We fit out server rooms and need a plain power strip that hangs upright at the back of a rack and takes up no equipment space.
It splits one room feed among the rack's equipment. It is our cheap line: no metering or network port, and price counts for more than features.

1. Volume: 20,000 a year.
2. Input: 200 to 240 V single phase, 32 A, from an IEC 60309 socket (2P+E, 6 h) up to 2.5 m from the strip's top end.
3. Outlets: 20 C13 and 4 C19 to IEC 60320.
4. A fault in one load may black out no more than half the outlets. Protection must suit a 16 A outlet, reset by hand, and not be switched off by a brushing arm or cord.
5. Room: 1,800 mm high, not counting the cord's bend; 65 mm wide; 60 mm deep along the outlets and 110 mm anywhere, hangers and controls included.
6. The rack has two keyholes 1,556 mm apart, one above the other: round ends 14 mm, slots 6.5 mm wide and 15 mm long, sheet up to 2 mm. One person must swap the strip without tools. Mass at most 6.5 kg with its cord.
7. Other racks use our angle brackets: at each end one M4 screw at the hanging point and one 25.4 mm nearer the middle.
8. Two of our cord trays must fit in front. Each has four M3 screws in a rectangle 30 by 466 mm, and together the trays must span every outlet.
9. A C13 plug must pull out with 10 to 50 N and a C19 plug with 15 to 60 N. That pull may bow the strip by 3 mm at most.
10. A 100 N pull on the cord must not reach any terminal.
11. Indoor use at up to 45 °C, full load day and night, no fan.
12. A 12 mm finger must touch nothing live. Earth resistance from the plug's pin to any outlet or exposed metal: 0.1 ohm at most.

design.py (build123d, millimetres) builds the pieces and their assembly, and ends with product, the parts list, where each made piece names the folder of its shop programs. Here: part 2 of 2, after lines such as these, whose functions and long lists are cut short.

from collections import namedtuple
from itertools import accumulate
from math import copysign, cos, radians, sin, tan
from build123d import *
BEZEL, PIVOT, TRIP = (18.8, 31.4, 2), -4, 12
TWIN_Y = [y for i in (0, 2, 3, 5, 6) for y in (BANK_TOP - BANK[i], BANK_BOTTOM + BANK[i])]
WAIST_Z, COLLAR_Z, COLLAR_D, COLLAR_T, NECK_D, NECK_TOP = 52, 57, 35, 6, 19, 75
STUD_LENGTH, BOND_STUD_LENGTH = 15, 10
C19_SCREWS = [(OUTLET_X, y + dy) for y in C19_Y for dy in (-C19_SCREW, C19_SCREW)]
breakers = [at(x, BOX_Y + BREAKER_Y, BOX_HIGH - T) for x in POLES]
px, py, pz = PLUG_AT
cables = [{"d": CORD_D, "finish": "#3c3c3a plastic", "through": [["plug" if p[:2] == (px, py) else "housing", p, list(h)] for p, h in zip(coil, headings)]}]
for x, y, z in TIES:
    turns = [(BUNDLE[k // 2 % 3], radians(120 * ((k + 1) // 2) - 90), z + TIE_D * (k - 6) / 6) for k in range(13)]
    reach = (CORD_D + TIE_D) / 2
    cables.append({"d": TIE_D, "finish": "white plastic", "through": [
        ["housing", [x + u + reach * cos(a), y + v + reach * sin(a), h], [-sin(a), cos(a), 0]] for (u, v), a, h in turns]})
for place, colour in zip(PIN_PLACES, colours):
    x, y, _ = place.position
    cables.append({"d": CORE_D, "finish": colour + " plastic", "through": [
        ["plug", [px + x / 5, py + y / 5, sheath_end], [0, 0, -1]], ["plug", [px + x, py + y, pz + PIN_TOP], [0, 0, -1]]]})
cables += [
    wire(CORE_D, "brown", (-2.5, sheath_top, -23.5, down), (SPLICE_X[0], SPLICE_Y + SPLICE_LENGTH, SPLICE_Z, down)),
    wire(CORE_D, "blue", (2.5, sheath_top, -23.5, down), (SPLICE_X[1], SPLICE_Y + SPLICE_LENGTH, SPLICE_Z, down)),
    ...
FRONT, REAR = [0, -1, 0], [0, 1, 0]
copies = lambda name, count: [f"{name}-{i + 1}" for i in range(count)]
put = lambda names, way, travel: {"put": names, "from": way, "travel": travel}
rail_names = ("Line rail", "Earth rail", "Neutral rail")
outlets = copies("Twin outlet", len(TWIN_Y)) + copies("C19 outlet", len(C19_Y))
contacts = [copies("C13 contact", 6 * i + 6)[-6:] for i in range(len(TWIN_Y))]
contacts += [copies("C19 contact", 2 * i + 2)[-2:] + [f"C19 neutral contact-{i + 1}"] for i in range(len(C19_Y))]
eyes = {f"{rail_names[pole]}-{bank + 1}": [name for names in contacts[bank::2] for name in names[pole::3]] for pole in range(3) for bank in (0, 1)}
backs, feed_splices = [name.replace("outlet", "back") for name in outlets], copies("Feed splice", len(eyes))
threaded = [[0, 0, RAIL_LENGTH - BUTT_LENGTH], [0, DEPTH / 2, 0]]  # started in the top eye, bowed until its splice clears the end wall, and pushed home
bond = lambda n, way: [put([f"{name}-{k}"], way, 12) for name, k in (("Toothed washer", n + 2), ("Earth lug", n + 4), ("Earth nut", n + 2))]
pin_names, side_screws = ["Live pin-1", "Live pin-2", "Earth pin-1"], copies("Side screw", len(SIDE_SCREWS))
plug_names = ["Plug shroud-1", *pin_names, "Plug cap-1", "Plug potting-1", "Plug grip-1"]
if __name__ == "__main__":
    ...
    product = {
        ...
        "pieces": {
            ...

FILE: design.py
            "Bonding stud": {"bought": f"STUD M4x{BOND_STUD_LENGTH}", "finish": "#565756 paint"},
            "Earth nut": {"bought": "ISO4032 M4"},
            "Toothed washer": {"bought": "DIN 6798 toothed lock washer M4", "material": "spring steel", "finish": "zinc steel", "grams": 0.2},
            "Earth lug": {"bought": "crimp ring terminal M4, 2.5 to 6 mm2", "material": "copper", "finish": "tin", "grams": 1.5},
            "Push-on terminal": {"bought": "insulated push-on terminal 6.3 x 0.8, 4 to 6 mm2, 24 A", "material": "brass", "finish": "yellow plastic", "grams": 1.5},
            "Splice": {"bought": "insulated parallel crimp splice connector, 12 mm2 in all, 50 A", "material": "copper", "finish": "red plastic", "grams": 4},
            "Feed splice": {"bought": "crimp butt splice connector for solid and stranded wire, 4 to 6 mm2, 40 A, insulated with a shrink sleeve",
                            "material": "copper", "finish": "yellow plastic", "grams": 2},
            "Cord grip": {"bought": "snap-in strain relief bushing, cord clamp for 11 mm round cord, double-D hole 19.1 x 16.8", "material": "PA6 V0",
                          "finish": "black plastic", "grams": 5},
            "Plug potting": {"bought": "rigid polyurethane potting resin, V0", "material": "polyurethane resin", "finish": "black plastic", "grams": 90},
        },
        "bodies": {"housing": ["Front channel-1"], "rocker 1": ["Rocker-1"], "rocker 2": ["Rocker-2"], "plug": plug_names},
        "joins": [
            ["Earth stud-1", "Front channel-1", "press"],  # clinched: the head sinks into the sheet, which flows into its groove
            ["Bonding stud-1", "Breaker box-1", "press"],
            *[[name, "Rear channel-1", "press"] for name in ("Bonding stud-2", *copies("Peg nut", 2), *copies("Bracket nut", 2), "Catch nut-1")],
            *[[name, "Front channel-1", "snap"] for name in (*copies("Twin outlet", len(TWIN_Y)), "Cord grip-1")],
            *[[cap, body, "snap"] for cap, body in zip(backs, outlets)],
            *[[contact, name, "solder"] for name, names in eyes.items() for contact in names],  # the eye holds the rail, the solder conducts
            *[[splice, name, "crimp"] for splice, name in zip(feed_splices, eyes)],
            *[[f"Push-on terminal-{i + 1}", f"Breaker-{i // 2 + 1}", "press"] for i in range(4)],  # sprung lips and a detent
            *[[name, "Rear channel-1", "glue"] for name in copies("Liner", 2)],  # adhesive back
            *[["Plug shroud-1", name, "overmould"] for name in pin_names],
            ["Plug cap-1", "Plug shroud-1", "weld"],  # ultrasonic, drawn without the ridge that melts
            *[["Plug potting-1", name, "glue"] for name in ("Plug cap-1", "Plug shroud-1")],
            ["Plug grip-1", "Plug cap-1", "overmould"],
        ],
        "joints": [
            {"name": f"breaker {i + 1}", "type": "hinge", "on": "housing", "moves": f"rocker {i + 1}", "at": list((place * Pos(0, 0, PIVOT)).position),
             "axis": [1, 0, 0], "range": [0, TRIP], "holds_by": [f"Breaker-{i + 1}", f"Rocker-{i + 1}"]} for i, place in enumerate(breakers)
        ] + [
            {"name": "plug", "type": "ball", "on": "housing", "moves": "plug", "at": [px, py, pz + NECK_TOP], "axis": [0, 0, 1], "range": [-15, 15], "slack": True}],
        "stops": [{"joint": f"breaker {i}", "at": end, "between": [f"Rocker-{i}", f"Breaker-{i}"]} for i in (1, 2) for end in (0, TRIP)],
        "cables": cables,
        "order": [
            {"put": ["Front channel-1"]},
            put(["Earth stud-1"], FRONT, 15),
            *[{"group": name.lower(), "steps": [{"put": [name]}, put(names, REAR, 30), put([cap], REAR, 15)]}  # closed and tested at the bench
              for name, names, cap in zip(outlets, contacts, backs)],
            *[{"group": name.lower(), "steps": [{"put": [name]}, put([splice], [0, 0, 1], 10)]}  # crimped at the bench, with its feed
              for name, splice in zip(eyes, feed_splices)],
            *[step for bank in (1, 0) for step in (
                put(["@" + name.lower() for name in outlets[bank::2]], FRONT, 40), {"put": ["@" + name.lower() for name in eyes][bank::2], "path": threaded})],
            put(copies("Outlet screw", len(C19_SCREWS)), FRONT, 10),
            {"group": "box", "steps": [
                {"put": ["Breaker box-1"]},
                put(["Bonding stud-1"], [1, 0, 0], 12),
                *bond(1, [-1, 0, 0]),
                put(["Breaker-1", "Rocker-1"], REAR, 50),
                put(["Breaker-2", "Rocker-2"], REAR, 50),
                put(copies("Breaker screw", 4), FRONT, 10)]},
            put(["@box"], FRONT, 25),
            put(copies("Box screw", 4), FRONT, 10),
            {"group": "plug", "steps": [  # the pins lie in the mould before the shroud is shot round them
                {"put": ["Plug shroud-1"]}, put(pin_names, [0, 0, 1], 60), put(["Plug cap-1"], [0, 0, 1], 20),
                {"put": ["Plug potting-1"], "in_place": "poured"}, put(["Plug grip-1"], [0, 0, 1], 50)]},
            put(["@plug"], [0, 0, -1], 50),
            put(copies("Splice", 2), REAR, 20),  # crimped outside the channel, while the cord still slides through its hole
            put(["Cord grip-1"], [0, 0, 1], 15),
            put(copies("Push-on terminal", 4), REAR, 45),
            *[put([name], REAR, 45) for name in ("Toothed washer-1", "Earth lug-1", "Earth nut-1", *copies("Earth lug", 4)[1:], "Toothed washer-2", "Earth nut-2")],
            {"group": "rear", "steps": [
                {"put": ["Rear channel-1"]}, put(copies("Peg nut", 2) + copies("Bracket nut", 2) + ["Catch nut-1"], FRONT, 10), put(["Bonding stud-2"], REAR, 12),
                put(copies("Liner", 2), FRONT, 25), put(copies("Peg", 2), REAR, 10), put(copies("Peg screw", 2), REAR, 12), *bond(2, FRONT)]},
            put(["@rear"], REAR, 45),
            put(side_screws[0::2], [-1, 0, 0], 10),
            put(side_screws[1::2], [1, 0, 0], 10),
            put(["Catch screw-1"], FRONT, 55),
        ],
        "show": [
            {"move": {"breaker 1": TRIP}, "seconds": 1.5}, {"move": {"breaker 2": TRIP}, "seconds": 1.5},
            {"move": {"breaker 1": 0}, "seconds": 1.5}, {"move": {"breaker 2": 0}, "seconds": 1.5},
        ],
        "stands": False,
        "mounted": copies("Peg", 2),
        "spec": {
            "volts": 230, "watts": 7360, "ip": 20, "grams": 5580,  # with the cord
            "mates": [["Twin outlet-1", "C13"], ["C19 outlet-1", "C19"], ["Plug shroud-1", "IEC 60309 32"]],
            "swap": {"pull": [0, 0, 1], "grip": "Front channel-1", "tools": False},  # the catch turned back, lifted 15 out of the rack's keyholes, then drawn forward
            "amps": {**{name: 16 for kind in rail_names for name in copies(kind, 2)}, "Live pin-1": 32, "Live pin-2": 32,  # the earth rails only in a fault
                     "C13 contact-1": 10, "C19 contact-1": 16, "C19 neutral contact-1": 16},
            "live": {name: 230 for pole, names in eyes.items() if "Earth" not in pole for name in (pole, *names)},
            "loads": [{"on": "Cord grip-1", "newtons": 100, "way": [0, 0, 1]}, {"on": "Twin outlet-1", "newtons": 50, "way": FRONT},
                      {"on": "C19 outlet-1", "newtons": 60, "way": FRONT}],
        },
    }
